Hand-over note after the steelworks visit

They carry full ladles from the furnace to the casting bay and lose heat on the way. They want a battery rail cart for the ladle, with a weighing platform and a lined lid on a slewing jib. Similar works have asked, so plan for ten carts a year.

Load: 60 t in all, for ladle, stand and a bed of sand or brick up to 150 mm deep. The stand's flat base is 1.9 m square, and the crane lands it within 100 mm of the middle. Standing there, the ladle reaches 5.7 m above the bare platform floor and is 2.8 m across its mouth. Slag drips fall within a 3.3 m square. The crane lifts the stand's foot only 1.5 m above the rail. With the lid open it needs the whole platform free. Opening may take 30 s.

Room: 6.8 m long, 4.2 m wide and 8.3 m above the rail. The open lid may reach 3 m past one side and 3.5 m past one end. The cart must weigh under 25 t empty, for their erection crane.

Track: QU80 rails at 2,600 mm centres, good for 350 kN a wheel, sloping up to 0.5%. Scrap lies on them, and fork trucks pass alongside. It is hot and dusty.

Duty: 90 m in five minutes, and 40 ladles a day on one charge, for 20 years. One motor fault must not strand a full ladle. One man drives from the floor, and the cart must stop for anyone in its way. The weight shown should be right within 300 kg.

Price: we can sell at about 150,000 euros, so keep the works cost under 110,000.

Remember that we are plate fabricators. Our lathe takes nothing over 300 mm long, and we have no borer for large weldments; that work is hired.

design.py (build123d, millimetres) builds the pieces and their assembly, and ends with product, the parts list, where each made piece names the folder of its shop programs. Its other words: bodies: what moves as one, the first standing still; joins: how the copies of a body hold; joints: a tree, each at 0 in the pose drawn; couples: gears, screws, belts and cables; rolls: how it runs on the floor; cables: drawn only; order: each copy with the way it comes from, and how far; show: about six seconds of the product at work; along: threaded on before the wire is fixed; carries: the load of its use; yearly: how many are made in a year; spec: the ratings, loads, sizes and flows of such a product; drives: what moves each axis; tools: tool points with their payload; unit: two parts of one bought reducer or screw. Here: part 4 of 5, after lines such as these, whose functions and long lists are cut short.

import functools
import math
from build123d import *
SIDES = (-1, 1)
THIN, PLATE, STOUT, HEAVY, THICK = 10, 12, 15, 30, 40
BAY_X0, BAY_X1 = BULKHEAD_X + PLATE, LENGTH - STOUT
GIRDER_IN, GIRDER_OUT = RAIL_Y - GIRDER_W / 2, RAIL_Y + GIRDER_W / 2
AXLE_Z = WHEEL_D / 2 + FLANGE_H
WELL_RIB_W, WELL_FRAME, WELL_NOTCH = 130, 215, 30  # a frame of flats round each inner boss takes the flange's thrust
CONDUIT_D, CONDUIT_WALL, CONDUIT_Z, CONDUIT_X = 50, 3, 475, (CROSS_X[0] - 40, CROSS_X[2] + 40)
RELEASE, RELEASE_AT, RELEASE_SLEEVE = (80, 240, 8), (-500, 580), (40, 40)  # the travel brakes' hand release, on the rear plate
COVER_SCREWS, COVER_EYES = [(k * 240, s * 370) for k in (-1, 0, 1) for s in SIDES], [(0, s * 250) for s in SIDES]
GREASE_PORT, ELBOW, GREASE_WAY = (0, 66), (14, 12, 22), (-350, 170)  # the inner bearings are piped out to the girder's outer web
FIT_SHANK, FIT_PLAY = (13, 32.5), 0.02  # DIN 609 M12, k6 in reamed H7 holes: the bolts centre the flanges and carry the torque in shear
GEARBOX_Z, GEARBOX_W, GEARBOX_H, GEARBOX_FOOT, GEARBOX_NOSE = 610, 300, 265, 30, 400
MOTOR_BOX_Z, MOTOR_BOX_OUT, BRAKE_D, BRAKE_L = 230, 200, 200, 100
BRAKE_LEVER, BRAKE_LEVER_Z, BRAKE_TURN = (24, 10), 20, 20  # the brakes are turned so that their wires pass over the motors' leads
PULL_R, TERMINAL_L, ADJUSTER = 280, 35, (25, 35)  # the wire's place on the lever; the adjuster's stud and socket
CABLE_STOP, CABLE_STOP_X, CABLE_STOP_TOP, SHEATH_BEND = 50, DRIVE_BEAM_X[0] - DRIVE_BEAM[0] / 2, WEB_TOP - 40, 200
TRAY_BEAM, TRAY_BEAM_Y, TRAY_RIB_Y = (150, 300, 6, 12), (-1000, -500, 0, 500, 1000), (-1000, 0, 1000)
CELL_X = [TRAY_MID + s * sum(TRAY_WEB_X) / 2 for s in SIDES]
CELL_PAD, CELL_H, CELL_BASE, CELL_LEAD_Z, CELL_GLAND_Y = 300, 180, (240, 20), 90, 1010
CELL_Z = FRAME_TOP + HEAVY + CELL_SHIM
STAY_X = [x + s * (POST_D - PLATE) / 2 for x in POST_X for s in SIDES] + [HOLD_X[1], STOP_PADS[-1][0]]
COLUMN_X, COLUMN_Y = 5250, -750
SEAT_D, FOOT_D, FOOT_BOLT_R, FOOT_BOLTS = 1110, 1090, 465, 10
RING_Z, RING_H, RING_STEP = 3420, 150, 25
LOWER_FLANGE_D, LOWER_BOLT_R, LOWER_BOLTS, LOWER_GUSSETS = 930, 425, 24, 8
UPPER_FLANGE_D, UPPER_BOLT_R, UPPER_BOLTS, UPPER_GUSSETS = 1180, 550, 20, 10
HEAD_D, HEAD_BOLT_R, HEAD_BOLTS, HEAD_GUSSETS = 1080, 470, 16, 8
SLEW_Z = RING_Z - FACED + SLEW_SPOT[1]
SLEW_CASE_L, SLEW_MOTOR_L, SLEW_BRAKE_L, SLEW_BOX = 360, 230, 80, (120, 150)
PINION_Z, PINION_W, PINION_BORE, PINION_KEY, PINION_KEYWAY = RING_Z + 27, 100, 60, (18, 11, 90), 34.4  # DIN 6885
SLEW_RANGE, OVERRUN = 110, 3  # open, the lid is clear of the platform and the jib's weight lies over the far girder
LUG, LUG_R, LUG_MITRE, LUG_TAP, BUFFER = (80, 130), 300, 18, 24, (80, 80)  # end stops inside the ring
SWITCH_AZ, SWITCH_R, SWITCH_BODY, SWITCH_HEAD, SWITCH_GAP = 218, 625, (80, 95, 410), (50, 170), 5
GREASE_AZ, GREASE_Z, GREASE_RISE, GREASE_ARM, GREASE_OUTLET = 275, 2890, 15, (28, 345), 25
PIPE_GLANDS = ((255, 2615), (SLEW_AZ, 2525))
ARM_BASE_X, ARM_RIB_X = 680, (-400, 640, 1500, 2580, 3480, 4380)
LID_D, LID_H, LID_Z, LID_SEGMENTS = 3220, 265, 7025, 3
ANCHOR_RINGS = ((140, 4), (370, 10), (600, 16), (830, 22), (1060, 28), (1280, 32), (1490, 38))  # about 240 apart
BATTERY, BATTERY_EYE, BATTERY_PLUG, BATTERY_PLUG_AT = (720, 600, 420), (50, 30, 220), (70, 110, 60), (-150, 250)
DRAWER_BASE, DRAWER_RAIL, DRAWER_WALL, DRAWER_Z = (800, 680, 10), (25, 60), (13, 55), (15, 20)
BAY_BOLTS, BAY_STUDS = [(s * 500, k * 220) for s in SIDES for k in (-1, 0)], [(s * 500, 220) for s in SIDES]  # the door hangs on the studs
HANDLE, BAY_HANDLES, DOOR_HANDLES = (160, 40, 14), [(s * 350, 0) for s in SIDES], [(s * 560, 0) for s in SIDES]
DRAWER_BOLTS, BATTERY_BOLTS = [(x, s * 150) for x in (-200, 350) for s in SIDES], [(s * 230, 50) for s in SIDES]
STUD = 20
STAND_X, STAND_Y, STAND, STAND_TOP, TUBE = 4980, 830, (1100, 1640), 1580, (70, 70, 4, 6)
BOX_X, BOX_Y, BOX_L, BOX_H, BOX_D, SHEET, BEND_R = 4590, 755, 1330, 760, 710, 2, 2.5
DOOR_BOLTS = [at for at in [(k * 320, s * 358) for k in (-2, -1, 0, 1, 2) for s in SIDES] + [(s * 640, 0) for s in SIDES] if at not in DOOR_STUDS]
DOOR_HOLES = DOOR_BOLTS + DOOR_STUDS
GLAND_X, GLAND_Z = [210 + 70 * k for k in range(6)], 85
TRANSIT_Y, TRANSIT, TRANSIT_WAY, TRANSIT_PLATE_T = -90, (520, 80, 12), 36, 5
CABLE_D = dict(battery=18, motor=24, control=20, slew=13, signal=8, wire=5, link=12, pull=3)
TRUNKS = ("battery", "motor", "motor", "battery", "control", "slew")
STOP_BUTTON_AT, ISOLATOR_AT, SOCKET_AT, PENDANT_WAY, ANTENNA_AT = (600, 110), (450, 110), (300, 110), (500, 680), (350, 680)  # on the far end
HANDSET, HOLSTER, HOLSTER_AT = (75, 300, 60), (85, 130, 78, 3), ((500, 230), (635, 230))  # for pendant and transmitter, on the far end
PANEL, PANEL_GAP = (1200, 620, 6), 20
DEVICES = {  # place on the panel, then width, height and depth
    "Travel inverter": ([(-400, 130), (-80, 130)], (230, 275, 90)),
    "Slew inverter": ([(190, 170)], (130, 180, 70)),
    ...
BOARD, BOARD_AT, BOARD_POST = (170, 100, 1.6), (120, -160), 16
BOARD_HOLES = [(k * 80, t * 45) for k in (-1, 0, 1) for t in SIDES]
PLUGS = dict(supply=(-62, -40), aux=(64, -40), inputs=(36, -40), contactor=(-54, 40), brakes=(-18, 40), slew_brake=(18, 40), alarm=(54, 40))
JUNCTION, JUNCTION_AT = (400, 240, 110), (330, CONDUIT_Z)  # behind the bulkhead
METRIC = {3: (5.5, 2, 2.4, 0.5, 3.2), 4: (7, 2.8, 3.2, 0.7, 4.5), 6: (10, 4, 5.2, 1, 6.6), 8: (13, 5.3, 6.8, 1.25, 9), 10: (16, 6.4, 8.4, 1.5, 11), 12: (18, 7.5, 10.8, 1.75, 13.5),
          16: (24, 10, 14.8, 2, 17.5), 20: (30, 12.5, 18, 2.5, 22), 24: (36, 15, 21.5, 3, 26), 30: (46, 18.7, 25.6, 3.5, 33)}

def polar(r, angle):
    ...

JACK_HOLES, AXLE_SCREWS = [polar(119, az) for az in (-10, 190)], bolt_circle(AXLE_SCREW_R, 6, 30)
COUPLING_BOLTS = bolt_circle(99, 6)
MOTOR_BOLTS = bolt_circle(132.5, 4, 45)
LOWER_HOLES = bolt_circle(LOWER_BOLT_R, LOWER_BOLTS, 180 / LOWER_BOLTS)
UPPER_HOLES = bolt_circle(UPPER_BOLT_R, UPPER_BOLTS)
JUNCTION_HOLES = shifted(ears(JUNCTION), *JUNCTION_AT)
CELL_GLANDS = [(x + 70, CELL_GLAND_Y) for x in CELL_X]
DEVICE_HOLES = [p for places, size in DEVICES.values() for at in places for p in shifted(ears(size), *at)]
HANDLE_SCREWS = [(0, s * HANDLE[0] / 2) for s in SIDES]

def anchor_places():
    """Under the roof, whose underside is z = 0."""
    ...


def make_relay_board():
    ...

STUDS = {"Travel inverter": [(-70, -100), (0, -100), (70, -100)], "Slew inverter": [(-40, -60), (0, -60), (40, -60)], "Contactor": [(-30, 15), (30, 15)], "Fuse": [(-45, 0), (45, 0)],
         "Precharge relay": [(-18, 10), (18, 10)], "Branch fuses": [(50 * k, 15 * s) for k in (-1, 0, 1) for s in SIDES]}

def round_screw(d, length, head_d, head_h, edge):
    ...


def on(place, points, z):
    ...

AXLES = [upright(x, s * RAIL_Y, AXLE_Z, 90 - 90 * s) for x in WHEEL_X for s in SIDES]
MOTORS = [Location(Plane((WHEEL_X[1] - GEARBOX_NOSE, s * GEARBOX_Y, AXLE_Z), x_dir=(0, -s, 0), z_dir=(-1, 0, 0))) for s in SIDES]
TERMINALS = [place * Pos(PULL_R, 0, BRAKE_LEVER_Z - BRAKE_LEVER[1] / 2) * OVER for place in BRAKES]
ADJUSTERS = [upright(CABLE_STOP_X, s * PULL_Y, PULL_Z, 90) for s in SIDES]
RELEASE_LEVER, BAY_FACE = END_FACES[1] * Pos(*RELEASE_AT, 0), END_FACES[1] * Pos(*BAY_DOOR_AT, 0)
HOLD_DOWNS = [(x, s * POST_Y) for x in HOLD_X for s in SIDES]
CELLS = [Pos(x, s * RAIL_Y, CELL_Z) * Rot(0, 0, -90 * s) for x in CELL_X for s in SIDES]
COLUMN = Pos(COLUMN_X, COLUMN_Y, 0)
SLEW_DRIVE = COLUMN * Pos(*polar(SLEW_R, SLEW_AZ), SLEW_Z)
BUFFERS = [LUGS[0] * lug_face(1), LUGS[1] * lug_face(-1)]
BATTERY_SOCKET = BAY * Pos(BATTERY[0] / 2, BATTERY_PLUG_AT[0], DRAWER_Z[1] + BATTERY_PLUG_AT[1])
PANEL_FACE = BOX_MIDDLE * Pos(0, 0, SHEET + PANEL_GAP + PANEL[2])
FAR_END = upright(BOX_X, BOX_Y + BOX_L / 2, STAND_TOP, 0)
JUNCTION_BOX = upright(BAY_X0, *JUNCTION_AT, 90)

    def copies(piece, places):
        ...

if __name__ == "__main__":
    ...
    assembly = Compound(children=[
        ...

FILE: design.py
        PANEL_FACE * Pos(*BOARD_AT, BOARD_POST - PANEL[2]) * make_relay_board(),  # Relay board-1
        *copies(round_screw(3, 6, 5.6, 2.4, 1.2), on(PANEL_FACE * Pos(*BOARD_AT, 0), BOARD_HOLES, BOARD_POST - PANEL[2] + BOARD[2])),  # Board screw
    ])


# ======== The product
YELLOW, GREY, BLUE = "#f2c40f paint", "#8496aa paint", "#1e82d2 paint"
S355, S235, DC01, CRMO = "structural steel S355", "mild steel S235", "steel DC01", "alloy steel 42CrMo4"
UP, DOWN, FORE, AFT = (0, 0, 1), (0, 0, -1), (-1, 0, 0), (1, 0, 0)


def made(material, finish, *names):
    return {name: {"folder": name.lower().replace(" ", "_"), "material": material, "finish": finish} for name in names}


def bought(what, finish, kg=None, material="steel", threads=()):
    return {"bought": what, "finish": finish, "material": material, **({"grams": round(1000 * kg)} if kg else {}), **({"threads": list(threads)} if threads else {})}


def standard(what, finish="zinc steel"):
    return {"bought": what, "finish": finish}


def thread(male, d, pitch, z0, z1, at=(0, 0)):
    return {"male": male, "d": d, "pitch": pitch, "from": [*at, z0], "to": [*at, z1]}


def tapped(d, points, z0, z1):
    return [thread(False, d, METRIC[d][3], z0, z1, at) for at in points]


def some(name, *numbers):
    return [f"{name}-{k}" for k in numbers]


def series(name, count, group=0):
    """The copies of one of several equal groups."""
    return some(name, *range(group * count + 1, (group + 1) * count + 1))


def join(kind, these, those):
    return [[a, b, kind] for a in these for b in those]


def pairs(kind, these, those):
    return [[a, b, kind] for a, b in zip(these, those)]


def put(these, way=UP, travel=800):
    return {"put": these, "from": [round(v, 6) for v in way], "travel": travel}


def singly(these, way, travel):
    """One by one, for what stands round something."""
    return [put([one], way, travel) for one in these]


def first(*these):
    return {"put": list(these)}


def group(name, *steps):
    return {"group": name, "steps": list(steps)}


def point(place, x=0, y=0, z=0):
    return [round(v, 3) for v in (place * Pos(x, y, z)).position]


def heading(az):
    return (*polar(1, az), 0)


ROLLER_BEARING = "spherical roller bearing 23122 C3, 110 x 180 x 56"
GEARBOX = "helical-bevel gearbox, size 97, 125:1, 4300 N m rated, 6400 N m peak, foot-mounted, IEC 132 input"
TRAVEL_MOTOR = "flameproof permanent-magnet brake motor, IEC 132 B5, 72 V 5.5 kW 1450 rpm, Hall sensors, 24 V 30 N m spring brake with hand release"
SLEW_UNIT = "cycloidal slewing reducer 253:1 on a spigot 1 eccentric, with flameproof brake motor 72 V 0.75 kW 1450 rpm, 24 V 6 N m spring brake with hand release, absolute multi-turn encoder and crank end"
SLEWING_RING = "four-point ball slewing bearing, race 990, 120 outer teeth of module 10, centring bores H8 in both rings"
RADAR = "obstacle radar 24 V 4 W, flush housing"
DRAWER = "battery drawer for 400 kg on full-extension roller rails, with end stops, latch and pull handle"
BATTERY_PACK = "lithium iron phosphate traction battery 72 V 460 Ah with management on CAN, protection, thermistors, lifting eyes and a touch-proof 320 A plug"
PANEL_THREAD, SMALL_THREAD = [thread(True, 40, 1.5, 0, -12)], [thread(True, 20, 1.5, 0, -12)]

PIECES = {
    **made(S355, YELLOW, "Bulkhead", "Front plate", "Rear plate", "Front web", "Rear web", "Boss", "Diaphragm", "Long sole", "Short sole", "Cross web", "Cross flange",
           "Drive beam", "Drive seat", "Front rib", "Front outrigger", "Rear outrigger", "Stay", "Top plate", "Near floor", "Far floor", "Skirt", "Side plate", "Seat wall",
           "Seat rib", "Near deck", "Far deck", "Column seat", "Hatch ring", "Cell pad", "Stop pad", "Stop bar", "Tray floor", "Tray web", "Tray flank", "Tray end", "Tray sole",
           "Tray beam", "Tray rib", "Cell seat", "Cell rib", "Keeper", "Side rim", "End rim", "Rim gusset", "Foot flange", "Lower pipe", "Lower flange", "Foot gusset",
           "Lower gusset", "Stop lug", "Upper flange", "Upper pipe", "Head flange", "Upper gusset", "Head gusset", "Arm base", "Arm beam", "Arm end", "Arm rib", "Lid tab",
           "Well flange", "Well rib", "Well tie", "Tow eye", "Tray foot", "Foot rib", "Hold down post", "Hold down lug", "Cover ledge", "Drive cover", "Jack pad", "Cable stop"),
    **made(S235, YELLOW, "Conduit", "Sweeper angle", "Sweeper back", "Sweeper strip", "Hatch cover", "Battery door", "Grease arm", "Lid roof", "Lid pad", "Lid rib", "Lid eye",
           "Stand long", "Stand short", "Stand bearer", "Stand leg", "Stand foot", "Stand cleat"),
    "Lid rim": {**made(S235, YELLOW, "Lid rim")["Lid rim"], "inside": "#44546c paint"},
    **made(S355, "#4c5868 paint", "Post"),
    **made(CRMO, "steel", "Wheel"),  # cast steel G42CrMo4
    **made(CRMO, "steel", "Wheel shaft", "Drive shaft", "Stub"),
    **made("steel C45", "steel", "Spacer"),
    **made(S235, "zinc steel", "Retainer", "Panel", "Cell shim"),
    **made(S355, "zinc steel", "Axle plate", "Hold down collar", "Lid hanger"),
    **made("ductile iron", YELLOW, "Housing", "Closed cap", "Seal cap"),
    **made(DC01, GREY, "Cabinet shell", "Near end", "Far end", "Door"),
    **made(S235, GREY, "Door frame"),
    **made(S235, "black paint", "Transit plate"),
    **made("rubber EPDM", "black rubber", "Sweeper rubber", "Transit"),
    **made("foam", "black rubber", "Gasket"),  # closed-cell EPDM, self-adhesive
    **made("FR4", "green", "Relay board"),
    "Bearing inner": bought(ROLLER_BEARING, "steel", 4.2),
    "Bearing outer": bought(ROLLER_BEARING, "steel", 1.6),
    "Locating ring": bought("bearing locating ring 170 x 180 x 2", "steel"),
    "Hub seal": bought("shaft seal DIN 3760 140 x 170 x 12 FKM", "black rubber", 0.16, "rubber FKM"),
    "Stub seal": bought("shaft seal DIN 3760 80 x 100 x 10 FKM", "black rubber", 0.07, "rubber FKM"),
    "Wheel key": bought("parallel key DIN 6885 A 32 x 18 x 125", "steel"),
    "Stub key": bought("parallel key DIN 6885 A 20 x 12 x 100", "steel"),
    "Lubricator": bought("spring-loaded grease cup 500 cm3, M10 x 1", "black paint", 1.2, threads=[thread(True, 10, 1, 0, -10)]),
    "Nipple": bought("grease nipple DIN 71412 M10 x 1", "zinc steel", threads=[thread(True, 10, 1, 0, -6)]),
    "Grease elbow": bought("compression elbow for 8 mm pipe, M10 x 1", "zinc steel", threads=[thread(True, 10, 1, 0, -8)]),
    "Remote nipple": bought("bulkhead grease nipple M16 x 1.5 for 8 mm pipe", "zinc steel", threads=[thread(True, 16, 1.5, 0, -PLATE)]),
    "Coupling half": bought("crowned gear coupling half, 5000 N m, bored 70 for a shrink fit, flange reamed for six fitted bolts", "blackened steel", 13),
    "Gearbox": bought(GEARBOX, "#50708c paint", 125, "cast iron", [{"male": False, "d": 12, "pitch": METRIC[12][3], "from": [-GEARBOX_NOSE, y, z], "to": [20 - GEARBOX_NOSE, y, z]} for y, z in MOTOR_BOLTS]),
    "Shim pack": bought("laminated peel shim 22 x 60 x 5", "stainless steel", material="stainless steel 304"),
    "Stop shim": bought("laminated peel shim 11 x 150 x 7", "stainless steel", material="stainless steel 304"),
    "Gearbox output": bought(GEARBOX, "steel", 48),
    "Gearbox input": bought(GEARBOX, "steel", 6),
    "Travel motor": bought(TRAVEL_MOTOR, "#50708c paint", 58, "cast iron"),
    "Travel rotor": bought(TRAVEL_MOTOR, "steel", 21),
    "Travel brake": bought(TRAVEL_MOTOR, "dark grey paint", 12),
    "Brake release": bought("hand lever for two brake pull cables, sprung back, with padlock eye", "red paint", 2.5),
    "Wire terminal": bought("swaged stud terminal M6 for 3 mm wire rope", "stainless steel", material="stainless steel 304", threads=[thread(True, 6, METRIC[6][3], 0, -2 * BRAKE_LEVER[1])]),
    "Cable adjuster": bought("Bowden cable adjuster M10 with lock nut, for an 8 mm sheath", "zinc steel", threads=[thread(True, 10, METRIC[10][3], 0, -ADJUSTER[0])]),
    "Inner ring": bought(SLEWING_RING, "blackened steel", threads=tapped(20, LOWER_HOLES, 0, 45)),
    "Outer ring": bought(SLEWING_RING, "steel", threads=tapped(30, UPPER_HOLES, RING_H, RING_H - 50)),
    "Pinion": bought("stock spur pinion, module 10, 20 teeth, 100 wide, hardened, bore 60 with keyway", "steel", material=CRMO),
    "Slew reducer": bought(SLEW_UNIT, "#50708c paint", 58, "cast iron"),
    "Slew output": bought(SLEW_UNIT, "steel", 24, threads=tapped(16, [(0, 0)], PINION_Z - SLEW_Z + PINION_W - 2, PINION_Z - SLEW_Z + PINION_W - 42)),
    "Slew motor": bought(SLEW_UNIT, "#50708c paint", 17, "cast iron"),
    "Slew rotor": bought(SLEW_UNIT, "steel", 6),
    "Slew brake": bought(SLEW_UNIT, "dark grey paint", 4),
    "Slew encoder": bought(SLEW_UNIT, "dark grey paint", 0.8, "aluminium"),
    "Slew buffer": bought("cellular polyurethane crane buffer 80 x 80, 700 J, with M12 stud", "black rubber", 0.35, "TPU", [thread(True, 12, METRIC[12][3], 0, 4 - LUG_TAP)]),
    "Limit switch": bought("heavy-duty inductive limit switch, two heads, 15 mm range, 24 V", BLUE, 4.5, "aluminium"),
    "Load cell": bought("compression load cell 50 t, safe to 75 t, 10 V, for 250 C, with base and rocker cap", "#5c6878 paint", 28),
    "Anchor": bought("Y anchor for refractory, 115 high, 5 thick, heat-resisting steel 310S", "stainless steel", material="stainless steel 310S"),
    "Rim felt": bought("ceramic fibre blanket 1430 C, 20 thick, cut as a strip", "#7a6c7c paint", 4, "ceramic fibre"),
    "Lining": bought("bubble-alumina refractory concrete, 1700 C", "#7a6c7c paint", 1170, "concrete"),
    "Backing": bought("vermiculite insulating concrete, 1100 C, 500 kg/m3", "#b8a888 paint", 195, "concrete"),
    "Radar": bought(RADAR, BLUE, 3.5, "aluminium"),
    "Radar lens": bought(RADAR, "#10203c plastic", 0.1, "PPSU"),
    "Battery": bought(BATTERY_PACK, "black paint", 320, threads=[
        {"male": False, "d": 10, "pitch": METRIC[10][3], "from": [BATTERY[0] / 2, y, z - DRAWER_Z[1]], "to": [BATTERY[0] / 2 - STUD, y, z - DRAWER_Z[1]]} for y, z in BATTERY_BOLTS]),
    "Battery plug": bought(BATTERY_PACK, "orange plastic", 0.6, "PA6"),
    "Drawer base": bought(DRAWER, "zinc steel", 38, threads=tapped(10, DRAWER_BOLTS, 0, DRAWER_BASE[2])),
    "Drawer": bought(DRAWER, "zinc steel", 26),
    "Handle": bought("bow handle 160, tapped M6", "black plastic", 0.07, "PA6-GF30", tapped(6, HANDLE_SCREWS, 0, HANDLE[2])),

    "Junction box": bought("junction box IP66 with terminals and digital load cell summing card", "light grey paint", 6, "aluminium"),
    "Alarm": bought("sound and light alarm bar 24 V 15 W 110 dB", "white plastic", 3, "PC"),
    "Travel inverter": bought("traction inverter 72 V 250 A with brake chopper and bleed resistor", "aluminium", 6.5, "aluminium"),
    "Slew inverter": bought("three-phase inverter 72 V 40 A with bleed resistor, on a cold plate", "aluminium", 1.5, "aluminium"),
    "Converter": bought("DC converter 72 V to 24 V 15 A, fused", "aluminium", 1.3, "aluminium"),
    "Receiver": bought("radio remote receiver 24 V with two stop contacts and antenna socket", "orange plastic", 0.7, "PA6"),
    "Antenna": bought("stub antenna 433 MHz with coaxial lead, M20", "black plastic", 0.1, "PA6", SMALL_THREAD),
    "Transmitter": bought("radio hand transmitter with five keys and stop button, with its own cells", "yellow plastic", 0.6, "PA6"),
    "Holster": bought("wall holster for a handset", "black plastic", 0.15, "PA6"),
    "Display": bought("operator display 24 V 5 W on CAN, for weight and battery charge, with tare key, reset button and radio/pendant key switch", "dark grey plastic", 0.9, "PC"),
    "Safety relay": bought("safety relay 24 V, PL e, two channels with cross-short monitoring, monitored reset, force-guided 8 A contacts", "yellow plastic", 0.4, "PC"),
    "Filter fan": bought("filter fan 24 V 20 W, 230 m3/h, IP54, with thermostat", "#aab4c0 plastic", 1.8, "ABS V0"),
    "Inlet filter": bought("louvred air inlet with filter mat, IP54", "#aab4c0 plastic", 0.6, "ABS V0"),
    "Insulation": bought("foil-faced mineral wool board, 15 thick, cut to size", "aluminium", 1.5, "mineral wool"),
    "Controller": bought("programmable controller 24 V with CAN, weighing input and terminal rail", "dark grey plastic", 0.9, "PC"),
    "Contactor": bought("main contactor 72 V 400 A, coil 24 V 12 W, with mirror contact", "black plastic", 1.6, "bakelite"),
    "Precharge relay": bought("precharge relay 100 V DC 20 A, normally open, coil 24 V 3 W", "black plastic", 0.2, "bakelite"),
    "Precharge resistor": bought("wire-wound resistor 33 ohm 100 W, 500 J pulse, in an aluminium case", "aluminium", 0.12, "aluminium"),
    "Fuse": bought("fuse 250 A 125 V DC in its covered holder", "white plastic", 0.3, "bakelite"),
    "Branch fuses": bought("covered three-way fuse holder 125 V DC: 80 A, 30 A, 10 A", "black plastic", 0.4, "bakelite"),
    "Stop button": bought("emergency stop mushroom button, M40, two break contacts", "red plastic", 0.2, "PA6", PANEL_THREAD),
    "Isolator": bought("battery main switch 500 A, M40", "red plastic", 0.6, "PA6", PANEL_THREAD),
    "Charging socket": bought("touch-proof charging socket 72 V 80 A with pilot contact and cap, M40", "dark grey plastic", 0.4, "PA6", PANEL_THREAD),
    "Pendant": bought("pendant with five keys, two-channel stop button and 4 m coiled lead", "yellow plastic", 0.8, "PA6"),
    "Large gland": bought("cable gland M40 x 1.5, with sealing inserts for 13 to 25 mm", "black plastic", 0.06, "PA6", PANEL_THREAD),
    "Large lock nut": bought("lock nut M40 x 1.5", "brass", material="brass", threads=[thread(False, 40, 1.5, 0, 6)]),
    "Small gland": bought("cable gland M20 x 1.5", "nickel", material="brass", threads=SMALL_THREAD),
    "Small lock nut": bought("lock nut M20 x 1.5", "brass", material="brass", threads=[thread(False, 20, 1.5, 0, 6)]),
    "Floor grommet": bought("open grommet for a 50 mm hole in 10 mm plate", "black rubber", material="rubber EPDM"),
    "Bulkhead grommet": bought("open grommet for a 50 mm hole in 12 mm plate", "black rubber", material="rubber EPDM"),
    "Conduit bush": bought("ribbed push-in end bush for 50 mm conduit", "black plastic", material="PA6"),
    "Weld boss": bought("flanged weld boss M8 x 20", GREY, material=S235, threads=tapped(8, [(0, 0)], PANEL_GAP, 0)),
    "Column bolt": bought("hexagon bolt ISO 4017 M30 x 70, 10.9", "blackened steel", threads=[thread(True, 30, METRIC[30][3], 0, -70)]),
    "Head bolt": standard("ISO4017 M24x55", "blackened steel"),
    "Angle bolt": standard("ISO4017 M10x20", YELLOW),
    "Hanger bolt": standard("ISO4017 M10x25", YELLOW),
    "Strip bolt": standard("ISO4017 M8x25", YELLOW),
    "Radar screw": standard("ISO7380 M10x20"),
    "Housing bolt": standard("ISO4017 M16x80", YELLOW),
    "Axle screw": standard("ISO4762 M6x25", "blackened steel"),
    "Release bolt": standard("ISO4017 M10x20"),
    "Pad screw": standard("ISO10642 M10x55"),
    "Collar bolt": standard("ISO4017 M24x55"),
    "Coupling bolt": bought("hexagon fit bolt DIN 609 M12 x 55, 10.9", "blackened steel", threads=[thread(True, 12, METRIC[12][3], -FIT_SHANK[1], -55)]),
    "Coupling nut": bought("full-height lock nut ISO 7040 M12, class 10", "zinc steel", threads=tapped(12, [(0, 0)], 0, METRIC[12][2] + 4)),
    "Terminal nut": standard("ISO4032 M6"),
    "Cover screw": standard("ISO10642 M10x25", YELLOW),
    "Cover plug": standard("ISO4026 M12x12", YELLOW),
    "Gearbox bolt": standard("ISO4017 M20x60"),
    "Motor bolt": standard("ISO4017 M12x35"),
    "Cell bolt": standard("ISO4017 M16x50"),
    "Ring bolt": standard("ISO4017 M20x65", YELLOW),
    "Slew bolt": standard("ISO4017 M16x50"),
    "Pinion bolt": standard("ISO4017 M16x50"),
    "Switch screw": standard("ISO4762 M8x70", BLUE),
    "Lid bolt": standard("ISO4017 M24x65"),
    "Lock washer": bought("wedge-lock washer pair for M24, 25.4 x 39 x 3.4, stainless, for 500 C", "stainless steel", material="stainless steel 316"),
    "Battery bolt": standard("ISO4017 M10x25"),
    "Drawer bolt": standard("ISO4017 M10x20"),
    "Bay stud": standard("ROD M10x40"),
    "Bay nut": standard("ISO4032 M10"),
    "Handle screw": standard("ISO7045 M6x12"),
    "Door bolt": standard("ISO4017 M10x16", YELLOW),
    "Hatch bolt": standard("ISO4017 M10x25", YELLOW),
    "Transit bolt": standard("ISO4017 M10x30", "blackened steel"),
    "Stand bolt": standard("ISO4017 M12x20", YELLOW),
    "Alarm bolt": standard("ISO4017 M4x10"),
    "Door screw": standard("ISO7045 M6x10"),
    "Door stud": standard("ROD M6x25"),
    "Door nut": standard("ISO4032 M6"),
    "Door washer": standard("ISO7089 M10"),
    "Cabinet bolt": standard("ISO4017 M10x20"),
    "Cabinet nut": standard("ISO4032 M10"),
    "Sheet screw": standard("TAPPING 4.2x9.5"),
    "Panel bolt": standard("ISO4017 M8x16"),
    "Unit screw": standard("ISO7045 M6x12"),
    "Standoff": standard("STANDOFF M3x16"),
    "Board screw": standard("ISO7045 M3x6"),
    "Dowel": standard("ISO2338 20x50", "steel"),
}

WHEELS = ["front near wheel", "front far wheel", "rear near wheel", "rear far wheel"]
ROTORS = ["near travel rotor", "far travel rotor"]
SHAFTS = series("Wheel shaft", 2) + series("Drive shaft", 2)
ANCHORS = series("Anchor", sum(count for _, count in ANCHOR_RINGS))
ROOF_ANCHORS = [[a for a, place in zip(ANCHORS, anchor_places()) if s * place.position.Y > 0] for s in SIDES]
ARM_RIBS = [series("Arm rib", len(ARM_RIB_X), k) for k in (0, 1)]
UPPER_BOLT_COPIES = series("Column bolt", FOOT_BOLTS + UPPER_BOLTS)[FOOT_BOLTS:]


def wheel_body(k):
    turning = [f"Wheel-{k + 1}", SHAFTS[k], f"Wheel key-{k + 1}", f"Spacer-{k + 1}", *series("Bearing inner", 2, k), *series("Axle plate", 2, k), *series("Axle screw", 2 * len(AXLE_SCREWS), k)]
    if k < 2:
        return turning
    d = k - 2
    return turning + some("Stub", d + 1) + series("Stub key", 2, d) + series("Coupling half", 2, d) + series("Coupling bolt", 6, d) + series("Coupling nut", 6, d) + some("Gearbox output", d + 1)


BODIES = {
    "frame": ["Bulkhead-1"],  # with the platform, which floats on its cells within the posts' play
    **{name: wheel_body(k) for k, name in enumerate(WHEELS)},
    **{name: some("Travel rotor", k + 1) + some("Gearbox input", k + 1) for k, name in enumerate(ROTORS)},
    "jib": ["Outer ring-1", "Upper flange-1", "Upper pipe-1", "Head flange-1", "Stop lug-3", "Arm base-1", "Backing-1", "Lining-1", "Rim felt-1", *UPPER_BOLT_COPIES, *some("Dowel", 3, 4, 6),
            *series("Upper gusset", UPPER_GUSSETS), *series("Head gusset", HEAD_GUSSETS), *series("Head bolt", HEAD_BOLTS), *series("Arm beam", 3), *series("Arm end", 2),
            *ARM_RIBS[0], *ARM_RIBS[1], *series("Lid tab", 6), *series("Lid roof", 2), *series("Lid rim", LID_SEGMENTS), *series("Lid pad", 6), *series("Lid rib", 6),
            *series("Lid eye", 2), *ANCHORS, *series("Lid hanger", 6), *series("Lock washer", 6), *series("Lid bolt", 6)],
    "pinion": ["Pinion-1", "Slew output-1", "Retainer-1", "Pinion bolt-1"],
    "slew rotor": ["Slew rotor-1"],
}


def well_welds(web, k):
    ribs, flats = series("Well rib", 2, k), some("Well flange", k + 1) + (some("Well tie", k + 1) if k < 2 else [])
    return join("weld", ribs + flats, [web]) + join("weld", ribs, flats)


def frame_welds(k):
    """Fillet welds by MAG on one side of the frame: 0 near, 1 far."""
    front, rear, top, floor, deck = series("Front web", 2, k), series("Rear web", 2, k), some("Top plate", k + 1), [("Near floor-1", "Far floor-1")[k]], [("Near deck-1", "Far deck-1")[k]]
    walls, short = series("Diaphragm", 7, k), series("Short sole", 3, k)
    brackets = some("Front rib", k + 1) + some("Front outrigger", k + 1) + series("Stay", len(STAY_X), k)
    skirt, side = some("Skirt", k + 1), some("Side plate", k + 1)
    return [
        *join("weld", front, ["Bulkhead-1", "Front plate-1", *top, *walls[:5], short[0], f"Long sole-{k + 1}"]),
        *join("weld", rear, ["Bulkhead-1", "Rear plate-1", *floor, *walls[5:], *short[1:]]),
        *pairs("weld", front + rear, series("Boss", 2, k) + series("Boss", 2, k + 2)),
        *[weld for web, well in ((front[0], k), (rear[0], k + 2)) for weld in well_welds(web, well)],
        *join("weld", some("Tow eye", k + 1), ["Rear plate-1"]),
        *join("weld", front[:1], series("Cross web", 3) + series("Cross flange", 3)),
        *join("weld", rear[:1], series("Drive beam", 2)),
        *join("weld", some("Drive seat", k + 1), series("Drive beam", 2)),
        *join("weld", some("Cable stop", k + 1), ["Drive beam-1"]),
        *pairs("weld", 2 * series("Jack pad", 2, k), [front[0], rear[0], "Front plate-1", "Rear plate-1"]),
        *join("weld", brackets, front[1:] + top + skirt),
        *join("weld", some("Rear outrigger", k + 1), rear[1:] + floor + side),
        *join("weld", top, ["Front plate-1", "Bulkhead-1", *skirt, *series("Cross web", 3), *some("Cell pad", k + 1, k + 3), *some("Post", k + 1, k + 3), *some("Hold down post", k + 1, k + 3), "Stop bar-1"]),
        *join("weld", floor, ["Bulkhead-1", "Rear plate-1", *side, *series("Drive beam", 2)]),
        *join("weld", skirt, ["Front plate-1", *side]),
        *join("weld", side, ["Bulkhead-1", "Rear plate-1"]),
        *join("weld", deck, ["Bulkhead-1", "Rear plate-1", *side, f"Cover ledge-{k + 1}"]),
    ]


def tray_welds(k):
    """Half of the platform: 0 near or front, 1 far or rear."""
    webs, floors = series("Tray web", 2, k), series("Tray floor", 2)
    seats, ribs = series("Cell seat", 2, k), series("Cell rib", 2, k)
    return [
        *join("weld", webs, [*floors, *series("Tray flank", 2), f"Tray sole-{k + 1}", *seats, *ribs]),
        *pairs("weld", seats, ribs),
        *join("weld", webs[1:], series("Tray beam", len(TRAY_BEAM_Y))),
        *join("weld", series("Tray rib", 3, k), [webs[0], f"Tray end-{k + 1}"]),
        *join("weld", some("Tray end", k + 1), floors + series("Tray flank", 2)),
        *join("weld", floors[k:k + 1], [f"Tray flank-{k + 1}", f"Side rim-{k + 1}", *series("End rim", 2), *series("Tray beam", 5)[3 * k:3 * k + 2], *series("Rim gusset", 2, k), *some("Rim gusset", k + 5, k + 7)]),
        *join("weld", series("Keeper", 2, k) + series("Hold down lug", 2, k) + series("Foot rib", 2, k), webs[:1]),
        *join("weld", some("Keeper", k + 1, k + 3) + some("Hold down lug", k + 1, k + 3) + some("Tray foot", k + 3), some("Tray flank", k + 1)),
        *join("weld", series("Tray foot", 2, k) + series("Foot rib", 2, k), some("Tray end", k + 1)),
        *pairs("weld", 2 * series("Foot rib", 2, k), series("Tray foot", 2, k) + floors),
        *join("weld", some("Side rim", k + 1), series("End rim", 2) + series("Rim gusset", 2, k)),
        *join("weld", some("End rim", k + 1), series("Rim gusset", 2, k + 2)),
    ]


JOINS = [
    *frame_welds(0), *frame_welds(1), *tray_welds(0), *tray_welds(1),
    *pairs("weld", series("Cross web", 3), series("Cross flange", 3)),
    *join("weld", ["Conduit-1"], series("Cross web", 3)), *join("press", ["Conduit-1"], series("Conduit bush", 2)),
    *pairs("weld", ["Top plate-1", "Near floor-1", "Near deck-1", "Tray floor-1", "Lid roof-1"], ["Top plate-2", "Far floor-1", "Far deck-1", "Tray floor-2", "Lid roof-2"]),
    *join("weld", series("Seat wall", 2), ["Bulkhead-1", "Rear plate-1", "Near floor-1", "Near deck-1", *series("Seat rib", 2)]),
    *join("weld", series("Seat rib", 2), ["Near floor-1"]),
    *join("weld", series("Seat wall", 2) + series("Seat rib", 2), ["Column seat-1"]),  # fillets of 8 on both sides, while the deck lies upside down
    ["Column seat-1", "Near deck-1", "weld"], ["Hatch ring-1", "Far deck-1", "weld"],
    *pairs("rests", series("Cell seat", 4), series("Load cell", 4)),
    # wheel sets and their drives
    *pairs("press", series("Wheel", 4), SHAFTS),
    *pairs("press", series("Bearing inner", 8), [shaft for shaft in SHAFTS for _ in SIDES]),  # drawn on cold with about 40 kN, by a hollow ram that bears on the inner ring
    *pairs("press", series("Hub seal", 8), series("Housing", 8)),
    *pairs("press", series("Stub seal", 2), series("Seal cap", 2)),
    *pairs("press", series("Stub", 2), series("Drive shaft", 2)),
    *pairs("press", series("Stub", 2) + series("Gearbox output", 2), some("Coupling half", 1, 3, 2, 4)),  # shrunk on, up to the collars
    # column, arm and lid
    *join("weld", ["Foot flange-1", "Lower flange-1", "Grease arm-1"], ["Lower pipe-1"]),
    *join("weld", series("Foot gusset", FOOT_BOLTS), ["Foot flange-1", "Lower pipe-1"]),
    *join("weld", series("Lower gusset", LOWER_GUSSETS), ["Lower flange-1", "Lower pipe-1"]),
    *pairs("weld", series("Stop lug", 3), ["Lower flange-1", "Lower flange-1", "Upper flange-1"]),
    *pairs("press", series("Dowel", 6), [*2 * ["Column seat-1"], *2 * ["Head flange-1"], "Lower flange-1", "Outer ring-1"]),  # m6 in H7, drawn at their nominal size
    *join("weld", ["Upper flange-1", "Head flange-1"], ["Upper pipe-1"]),
    *join("weld", series("Upper gusset", UPPER_GUSSETS), ["Upper flange-1", "Upper pipe-1"]),
    *join("weld", series("Head gusset", HEAD_GUSSETS), ["Head flange-1", "Upper pipe-1"]),
    *join("weld", series("Arm beam", 3), ["Arm base-1", *series("Arm end", 2)]),
    *join("weld", ARM_RIBS[0], some("Arm beam", 1, 2)), *join("weld", ARM_RIBS[1], some("Arm beam", 2, 3)),
    *pairs("weld", series("Lid tab", 6), some("Arm beam", 1, 1, 1, 3, 3, 3)),
    *pairs("rests", series("Lid hanger", 6), series("Lid tab", 6)),
    *pairs("weld", some("Lid rim", 1, 2, 3, 3), some("Lid roof", 2, 1, 1, 2)),
    *pairs("weld", some("Lid rim", 1, 2, 3), some("Lid rim", 2, 3, 1)),
    *join("weld", ["Lid roof-1"], series("Lid pad", 3) + series("Lid rib", 3, 1) + ROOF_ANCHORS[0]),  # the anchors with 309 wire
    *join("weld", ["Lid roof-2"], series("Lid pad", 3, 1) + series("Lid rib", 3) + ROOF_ANCHORS[1]),
    *pairs("weld", series("Lid eye", 2), series("Lid rim", 2)),
    *join("glue", ["Rim felt-1"], series("Lid rim", LID_SEGMENTS)),  # with refractory cement
    # stand and cabinet
    *join("weld", series("Stand long", 2), series("Stand short", 2) + series("Stand bearer", 2)),
    *pairs("weld", series("Stand cleat", 2), series("Stand bearer", 2)),
    *pairs("weld", 2 * series("Stand leg", 4), some("Stand long", 1, 1, 2, 2) + series("Stand foot", 4)),
    *join("weld", ["Cabinet shell-1"], ["Near end-1", "Far end-1", "Door frame-1", *series("Weld boss", 4)]),  # by TIG
    *join("weld", ["Door frame-1"], ["Near end-1", "Far end-1"]),
    *join("press", series("Standoff", len(BOARD_HOLES)), ["Panel-1"]),
    ["Insulation-1", "Cabinet shell-1", "glue"],
    *pairs("rests", ["Pendant-1", "Transmitter-1"], series("Holster", 2)),
]


def hinge(name, moves, place, **more):
    return {"name": name, "type": "hinge", "on": "frame", "moves": moves, "at": point(place), "axis": more.pop("axis", UP), **more}


JOINTS = [
    *[hinge(name, name, axle, axis=(0, 1, 0)) for name, axle in zip(WHEELS, AXLES)],
    *[hinge(name, name, motor, axis=AFT) for name, motor in zip(ROTORS, MOTORS)],
    hinge("slew", "jib", COLUMN * Pos(0, 0, RING_Z + RING_H / 2), range=[-SLEW_RANGE, 0]),
    hinge("pinion", "pinion", SLEW_DRIVE),
    hinge("slew rotor", "slew rotor", SLEW_DRIVE * Pos(0, 0, -SLEW_CASE_L)),
]


def girder_steps(k):
    out = (0, SIDES[k], 0)
    return [
        put(some("Long sole", k + 1) + series("Short sole", 3, k), out),
        put(series("Diaphragm", 7, k), out),
        put(some("Front web", 2 * k + 2) + some("Rear web", 2 * k + 2), out),
        put(some("Boss", 2 * k + 2, 2 * k + 6), out),
        put(some("Front rib", k + 1) + some("Front outrigger", k + 1) + some("Rear outrigger", k + 1) + series("Stay", len(STAY_X), k), out),
    ]


def from_below(these, way):
    """Up from under the frame, then along the axle."""
    return {"put": these, "path": [[200 * v for v in way], [0, 0, -600]]}


def wheel_steps(k):
    s, n, d = SIDES[k % 2], k + 1, k - 2
    out, inward, keyed = (0, s, 0), (0, -s, 0), (s, 0, 0)
    steps = [first(SHAFTS[k]), put(some("Wheel key", n), keyed, 60), put(some("Wheel", n), out, 300), put(some("Spacer", n), out, 120)]
    if d >= 0:
        steps += [group(f"stub {n}", first(f"Stub-{d + 1}"), put(some("Stub key", 2 * d + 1), keyed, 40)), put([f"@stub {n}"], inward, 200)]
    steps = [group(f"wheel {n}", *steps), put([f"@wheel {n}"], DOWN, 700)]
    for h, way in ((2 * k + 1, inward), (2 * k + 2, out)):
        rings = [put([ring], way, 300) for ring in series("Locating ring", 2, k) if way is inward]
        steps += [group(f"housing {h}", first(f"Housing-{h}"), put(some("Hub seal", h), way, 120)), put([f"@housing {h}"], way, 300),
                  *rings[:1], put(some("Bearing inner", h) + some("Bearing outer", h), way, 300), *rings[1:],
                  put(some("Axle plate", h), way, 200), from_below(series("Axle screw", len(AXLE_SCREWS), h - 1), way)]
        if way is inward and d >= 0:
            steps += [group(f"cap {h}", first(f"Seal cap-{d + 1}"), put(some("Stub seal", d + 1), way, 40)), from_below([f"@cap {h}"], way)]
        else:
            steps += [from_below(some("Closed cap", n if way is out else n + 4), way)]
        steps += [from_below(series("Housing bolt", 6, h - 1), way), from_below(some("Grease elbow", n), way) if way is inward else put(some("Lubricator", n) if d < 0 else some("Nipple", d + 1), way, 40)]
    return [*steps, put(some("Remote nipple", n), out, 50)]


def drive_steps(d):
    s, n = SIDES[d], d + 1
    out, inward = (0, s, 0), (0, -s, 0)
    return [
        put(some("Stub key", 2 * n), (s, 0, 0), 40), put(some("Coupling half", 2 * n - 1), inward, 160),
        group(f"drive {n}", first(f"Gearbox-{n}", f"Gearbox output-{n}", f"Gearbox input-{n}"), put(some("Coupling half", 2 * n), out, 160), put(series("Shim pack", 4, d), UP, 40)),
        put([f"@drive {n}"], DOWN, 600), put(series("Gearbox bolt", 4, d), DOWN, 90),
        {"put": [f"Travel motor-{n}", f"Travel rotor-{n}", f"Travel brake-{n}"], "path": [[-90, 0, 0], [0, 0, 700], [-110, 0, 0], [0, 0, 600]]},  # by the cover's opening
        *[{"put": [one], "path": [[-45, 0, 0], [0, math.copysign(60, -s * u), 0], [0, 0, -600]]} for one, (u, _) in zip(series("Motor bolt", 4, d), MOTOR_BOLTS)],
        put(some("Wire terminal", n) + some("Cable adjuster", n), AFT, 40), put(some("Terminal nut", n), FORE, 30),
        *[{"put": [one], "path": [[0, s * along, 0], [math.copysign(150, s * u), 0, 0], [0, 0, -600]]}
          for name, along in (("Coupling bolt", -70), ("Coupling nut", 21)) for one, (u, _) in zip(series(name, 6, d), COUPLING_BOLTS)],
    ]


def end_steps(e):
    way = (FORE, AFT)[e]
    return [put(these, way, 200) for these in (
        series("Sweeper angle", 4, e), series("Angle bolt", 8, e), series("Sweeper back", 2, e), series("Hanger bolt", 4, e), series("Sweeper rubber", 2, e),
        series("Sweeper strip", 2, e), series("Strip bolt", 4, e), some("Radar", e + 1) + some("Radar lens", e + 1), series("Radar screw", 4, e))]


NEAR, FAR = (0, -1, 0), (0, 1, 0)
UNIT_SCREWS = series("Unit screw", len(DEVICE_HOLES) + len(JUNCTION_HOLES))
ORDER = [  # screws go in with medium thread locker, which also seals those through the cabinet's walls, but the lid's are locked by their washers; M20 and over are 10.9, tightened by torque
    # the frame is welded; then the bosses of each axle are bored in line, their bolt holes drilled from the bores, and all is painted
    first("Bulkhead-1"), put(some("Front web", 1, 3) + some("Rear web", 1, 3)), put(some("Boss", 1, 5), FAR), put(some("Boss", 3, 7), NEAR),
    put(series("Well rib", 8), DOWN), put(series("Well flange", 4)),
    put(series("Cross web", 3)), put(series("Cross flange", 3), DOWN), put(series("Well tie", 2), DOWN), put(["Conduit-1"], FORE, 3200), put(series("Drive beam", 2)), put(series("Drive seat", 2), DOWN),
    put(series("Cable stop", 2), FORE, 100),
    *girder_steps(0), *girder_steps(1), put(["Front plate-1"], FORE), put(["Rear plate-1"], AFT), put(series("Tow eye", 2), AFT), put(series("Jack pad", 4), DOWN),
    put(["Top plate-1", "Near floor-1"]), put(["Top plate-2", "Far floor-1"]),
    group("near deck", first("Near deck-1"), put(["Column seat-1"]), put(["Cover ledge-1"], DOWN), put(series("Seat wall", 2), DOWN), put(series("Seat rib", 2), DOWN)),
    group("far deck", first("Far deck-1"), put(["Cover ledge-2"], DOWN)),
    put(["@near deck"]), put(["Skirt-1"], NEAR), put(["Side plate-1"], NEAR), put(["Skirt-2"], FAR), put(["Side plate-2"], FAR), put(["@far deck"]),
    put(["Hatch ring-1", "Stop bar-1", *series("Cell pad", 4), *series("Post", 4), *series("Hold down post", 4)]),
    # running gear
    put(["Conduit bush-1"], FORE, 130), put(["Conduit bush-2"], AFT, 130), put(["Bulkhead grommet-1"], AFT, 40), put(series("Floor grommet", 4), DOWN, 40),
    put(["Junction box-1"], DOWN, 600), put(UNIT_SCREWS[len(DEVICE_HOLES):], AFT, 40),
    *[step for k in range(4) for step in wheel_steps(k)], *drive_steps(0), *drive_steps(1), *end_steps(0), *end_steps(1),
    put(["Brake release-1"], AFT, 100), put(series("Release bolt", 2), AFT, 40),
    put(series("Drive cover", 2), UP, 100), put(series("Cover screw", 2 * len(COVER_SCREWS)) + series("Cover plug", 2 * len(COVER_EYES)), UP, 40),
    # platform
    put(series("Cell shim", 4) + series("Stop shim", 4), UP, 100), put(series("Stop pad", 4), UP, 100), put(series("Pad screw", 4), UP, 100),
    put(series("Load cell", 4) + some("Small gland", 3, 4, 5, 6), UP, 300), put(series("Cell bolt", 16), UP, 100),
    group("platform", first("Tray floor-1"), put(["Tray floor-2"], FAR), put(series("Tray beam", 5), DOWN), put(series("Tray web", 4), DOWN), put(series("Cell rib", 4), DOWN),
          put(series("Cell seat", 4) + series("Tray sole", 2) + series("Tray rib", 6) + series("Foot rib", 4) + series("Keeper", 4) + series("Hold down lug", 4), DOWN),
          put(series("Tray foot", 4), DOWN), put(series("Tray flank", 2), DOWN), put(series("Tray end", 2), DOWN),
          put(series("Side rim", 2)), put(series("End rim", 2)), put(series("Rim gusset", 8))),
    put(["@platform"]),
    *[{"put": some(name, k + 1), "path": [[0, 0, 110], [46, 0, 0], [0, math.copysign(300, y), 0]]} for k, (_, y) in enumerate(HOLD_DOWNS) for name in ("Hold down collar", "Collar bolt")],  # by the windows
    # battery, stand and cabinet
    group("battery", first("Drawer base-1", "Drawer-1"), put(["Battery-1", "Battery plug-1"]), put(series("Battery bolt", 2), AFT, 40)),
    put(["@battery"], AFT, 1000), put(series("Drawer bolt", len(DRAWER_BOLTS)), DOWN, 40), put(series("Bay stud", 2), AFT, 40),
    group("battery door", first("Battery door-1"), put(series("Handle", 2), AFT, 80), put(series("Handle screw", 4), FORE, 30)),
    put(["@battery door"], AFT, 100), put(series("Door bolt", len(BAY_BOLTS)) + series("Bay nut", 2), AFT, 40),
    put(["Hatch cover-1", "Transit-1"], UP, 200), put(["Transit plate-1"], UP, 200), put(series("Hatch bolt", 8) + series("Transit bolt", 2), UP, 60),
    group("stand", first("Stand long-1"), put(series("Stand short", 2) + series("Stand bearer", 2), AFT), put(["Stand long-2"], AFT), put(series("Stand leg", 4), DOWN),
          put(series("Stand foot", 4), DOWN), put(series("Stand cleat", 2)), put(["Alarm-1"]), put(series("Alarm bolt", 2), UP, 150)),
    put(["@stand"]), *singly(series("Stand bolt", 4), UP, 70),
    group("cabinet", first("Cabinet shell-1"), put(series("Weld boss", 4), AFT), put(["Near end-1"], NEAR), put(["Far end-1"], FAR), put(["Door frame-1"], AFT),
          put(["Insulation-1"], AFT), put(series("Large gland", 6), NEAR, 80), put(series("Large lock nut", 6), FAR, 30),
          put(["Stop button-1", "Isolator-1", "Charging socket-1", "Antenna-1", "Small gland-8"], FAR, 120), put(series("Large lock nut", 3, 2) + some("Small lock nut", 2, 3), NEAR, 90),
          put(["Small gland-7"], FORE, 40), put(["Small lock nut-1"], AFT, 30),
          group("panel", first("Panel-1"), put(series("Standoff", len(BOARD_HOLES)), FORE, 40), put([copy for name, (places, _) in DEVICES.items() for copy in series(name, len(places))], AFT, 200),
                put(UNIT_SCREWS[:len(DEVICE_HOLES)], AFT, 40), put(["Relay board-1"], AFT, 60), put(series("Board screw", len(BOARD_HOLES)), AFT, 30)),
          put(["@panel"], AFT), put(series("Panel bolt", 4), AFT, 40),
          put(["Filter fan-1"], NEAR, 150), put(series("Sheet screw", 4), NEAR, 50), put(["Display-1", *series("Holster", 2)], FAR, 100), put(series("Sheet screw", 8, 1), FAR, 100)),
    put(["@cabinet"]), *singly(series("Cabinet bolt", 4), UP, 150), put(series("Cabinet nut", 4), DOWN, 40),
    {"put": ["Pendant-1", "Transmitter-1"], "path": [[0, 0, HOLSTER[1]], [0, 200, 0]]},
    put(series("Door stud", 2), AFT, 40), put(["Gasket-1"], AFT, 100), put(series("Door washer", len(DOOR_HOLES)), AFT, 40),
    group("door", first("Door-1"), put(["Inlet filter-1", *series("Handle", 2, 1)], AFT, 80), put(series("Sheet screw", 4, 1), AFT, 50), put(series("Handle screw", 4, 1), FORE, 30)),
    put(["@door"], AFT, 100), put(series("Door screw", len(DOOR_BOLTS)) + series("Door nut", 2), AFT, 40),
    # column and slew drive
    group("lower column", first("Foot flange-1"), put(["Lower pipe-1"]), put(series("Foot gusset", FOOT_BOLTS), UP, 2200), put(["Lower flange-1"]), *singly(series("Lower gusset", LOWER_GUSSETS), DOWN, 400),
          put(some("Stop lug", 1, 2)), *[put(some("Slew buffer", k + 1), Plane(place).z_dir, 40) for k, place in enumerate(BUFFERS)], put(["Dowel-5"], UP, 80),
          put(["Grease arm-1"], heading(GREASE_AZ)), put(["Nipple-3"], (*polar(1, GREASE_AZ), math.tan(math.radians(GREASE_RISE))), 30),
          *[put(some("Small gland", k + 1), heading(az), 40) for k, (az, _) in enumerate(PIPE_GLANDS)]),
    put(some("Dowel", 1, 2), UP, 80), put(["@lower column"]), *singly(series("Column bolt", FOOT_BOLTS), UP, 560),
    group("slewing ring", first("Outer ring-1", "Inner ring-1"), put(["Dowel-6"], UP, 80)),  # the anvil stands under the outer ring, so the balls take none of the force
    put(["@slewing ring"]), *singly(series("Ring bolt", LOWER_BOLTS), DOWN, 100),
    put(["Slew reducer-1", "Slew output-1", "Slew motor-1", "Slew rotor-1", "Slew brake-1", "Slew encoder-1"], DOWN, 300), *singly(series("Slew bolt", 6), DOWN, 80),
    put(["Pinion-1"], UP, 200), put(["Retainer-1"], UP, 60), put(["Pinion bolt-1"], UP, 60),
    put(["Limit switch-1"], heading(SWITCH_AZ), 200), put(series("Switch screw", 2), heading(SWITCH_AZ), 120),
    group("upper column", first("Upper flange-1"), put(["Upper pipe-1"]), put(series("Upper gusset", UPPER_GUSSETS), UP, 3800), put(["Head flange-1"]),
          *singly(series("Head gusset", HEAD_GUSSETS) + ["Stop lug-3"], DOWN, 400), put(some("Dowel", 3, 4), UP, 80)),
    put(["@upper column"]), *singly(UPPER_BOLT_COPIES, UP, 100),
    # arm and lid
    group("lid", first("Lid roof-1"), put(["Lid roof-2"]), *[put(some("Lid rim", k + 1)) for k in range(LID_SEGMENTS)],
          put(series("Lid pad", 6) + series("Lid rib", 6) + series("Lid eye", 2)), put(ANCHORS, DOWN), put(["Rim felt-1"], DOWN),
          *[{"put": [layer], "in_place": "poured"} for layer in ("Backing-1", "Lining-1")]),
    group("arm", first("Arm base-1"), put(series("Arm beam", 3)), put(ARM_RIBS[0] + ARM_RIBS[1] + series("Arm end", 2) + series("Lid tab", 6))),
    put(["@arm"]), *singly(series("Head bolt", HEAD_BOLTS), DOWN, 100), put(["@lid"], DOWN), *[put(series(name, 6), UP, 100) for name in ("Lid hanger", "Lock washer", "Lid bolt")],
]


def cable(kind, *corners, finish="black rubber", bend=None):
    """A lead along straight runs, bent at 3.6 diameters or the radius given."""
    d, spots = CABLE_D[kind], [Vector(*corner) for corner in corners]
    ways = [(b - a).normalized() for a, b in zip(spots, spots[1:])]
    through = [(spots[0], ways[0])]
    for spot, before, after in zip(spots[1:], ways, ways[1:]):
        cut = (bend or 3.6 * d) * math.tan(math.radians(before.get_angle(after)) / 2)
        through += [(spot - before * cut, before), (spot + after * cut, after)]
    through.append((spots[-1], ways[-1]))
    return {"d": d, "finish": finish, "through": [["frame", [round(v, 2) for v in at], [round(v, 4) for v in way]] for at, way in through]}


def terminal(name, u=0, v=0, copy=0):
    places, size = DEVICES[name]
    return point(PANEL_FACE, places[copy][0] + u, places[copy][1] + v, size[2])


def stud(name, k, copy=0):
    x, y, z = terminal(name, *STUDS[name][k], copy)
    return [x + STUD, y, z]


def plug(name):
    return point(PANEL_FACE * Pos(*BOARD_AT, 0), *PLUGS[name], BOARD_POST - PANEL[2] + BOARD[2])


def loop(kind, a, b, level, **look):
    """From one terminal on the panel to another."""
    return cable(kind, a, (BOX_X + level, *a[1:]), (BOX_X + level, *b[1:]), b, **look)


def to_far_end(kind, a, at, dz=0, deep=60, **look):
    x, y, z = point(FAR_END, at[0], at[1] + dz, deep)
    return cable(kind, a, (x, *a[1:]), (x, y - 4 * CABLE_D[kind], z), (x, y, z), **look)


def trunk(k, a, *below):
    """From a terminal on the panel through gland and deck."""
    x, z = BOX_X + GLAND_X[k], STAND_TOP + GLAND_Z
    return cable(TRUNKS[k], a, (x, *a[1:]), (x, a[1], z), (x, TRANSIT_Y, z), (x, TRANSIT_Y, below[0][2]), *below)


def to_battery(k, dx, lane):
    x, y, z = point(BATTERY_SOCKET, BATTERY_PLUG[0] / 2 + dx, -BATTERY_PLUG[1] / 2)
    return (BOX_X + GLAND_X[k], lane, z), (x, lane, z), (x, y, z)


def from_isolator(*below):
    """The battery's plus lead reaches the main switch before anything else."""
    x, y, z = point(FAR_END, ISOLATOR_AT[0], ISOLATOR_AT[1] - 9, 60)
    lane_x, lane_z = BOX_X + GLAND_X[0], STAND_TOP + GLAND_Z
    return cable(TRUNKS[0], (x, y, z), (x, y - 140, z), (lane_x, y - 360, lane_z), (lane_x, TRANSIT_Y, lane_z), (lane_x, TRANSIT_Y, below[0][2]), *below)


def grease_pipe(elbow, nipple):
    """From an inner bearing round the well's rib and across the girder."""
    start, end = point(elbow, 0, ELBOW[2], ELBOW[1]), point(nipple, z=-PLATE - 15)
    lane = math.copysign(GIRDER_IN - WELL_RIB_W - 22, end[1])
    return cable("signal", start, (*start[:2], end[2]), (start[0], lane, end[2]), (end[0], lane, end[2]), end, finish="copper")


def pull_cable(k):
    """The bare wire runs straight from a travel brake's lever into its adjuster; from there the sheath goes on to the hand release."""
    start, stop, end = point(TERMINALS[k], z=TERMINAL_L), point(ADJUSTERS[k], z=ADJUSTER[1]), point(RELEASE_LEVER, 8 * SIDES[k], 0, -RELEASE_SLEEVE[1])
    return cable("pull", start, stop, finish="steel"), cable("signal", stop, (COLUMN_X, *stop[1:]), (end[0] - 160, *end[1:]), end, bend=SHEATH_BEND)


def brake_lead(place, end):
    """Rises from the brake's gland to the height of its terminal in the junction box."""
    rise = (end[2] - AXLE_Z) / math.sin(math.radians(BRAKE_TURN))
    start, level = point(place, BRAKE_D / 2 + STUD, 0, BRAKE_L / 2), point(place, rise, 0, BRAKE_L / 2)
    return cable("signal", start, level, (level[0], *end[1:]), end)


def round_column(r, az, z):
    return point(COLUMN, *polar(r, az), z)


def forward(k, *on_from):
    """From the junction box through the bulkhead, as one of five side by side."""
    y, z = polar(12, 72 * k)
    x = BAY_X0 + 45 + 12 * k
    return cable("signal", (x, JUNCTION_AT[0] - JUNCTION[0] / 2, CONDUIT_Z + z), (x, y, CONDUIT_Z + z), (on_from[0][0], y, CONDUIT_Z + z), (*on_from[0], CONDUIT_Z + z),
                 *[p if len(p) == 3 else (*p, CONDUIT_Z + z) for p in on_from[1:]])


def to_cell(row, s):
    x, z = CELL_GLANDS[row][0], CELL_Z + CELL_LEAD_Z
    return (x, s * CELL_GLAND_Y), (x, s * CELL_GLAND_Y, z), (CELL_X[row], s * CELL_GLAND_Y, z), point(CELLS[2 * row + (s > 0)], 80 + STUD, 0, CELL_LEAD_Z)


def junction(u, v):
    return point(JUNCTION_BOX, u, v, JUNCTION[2])
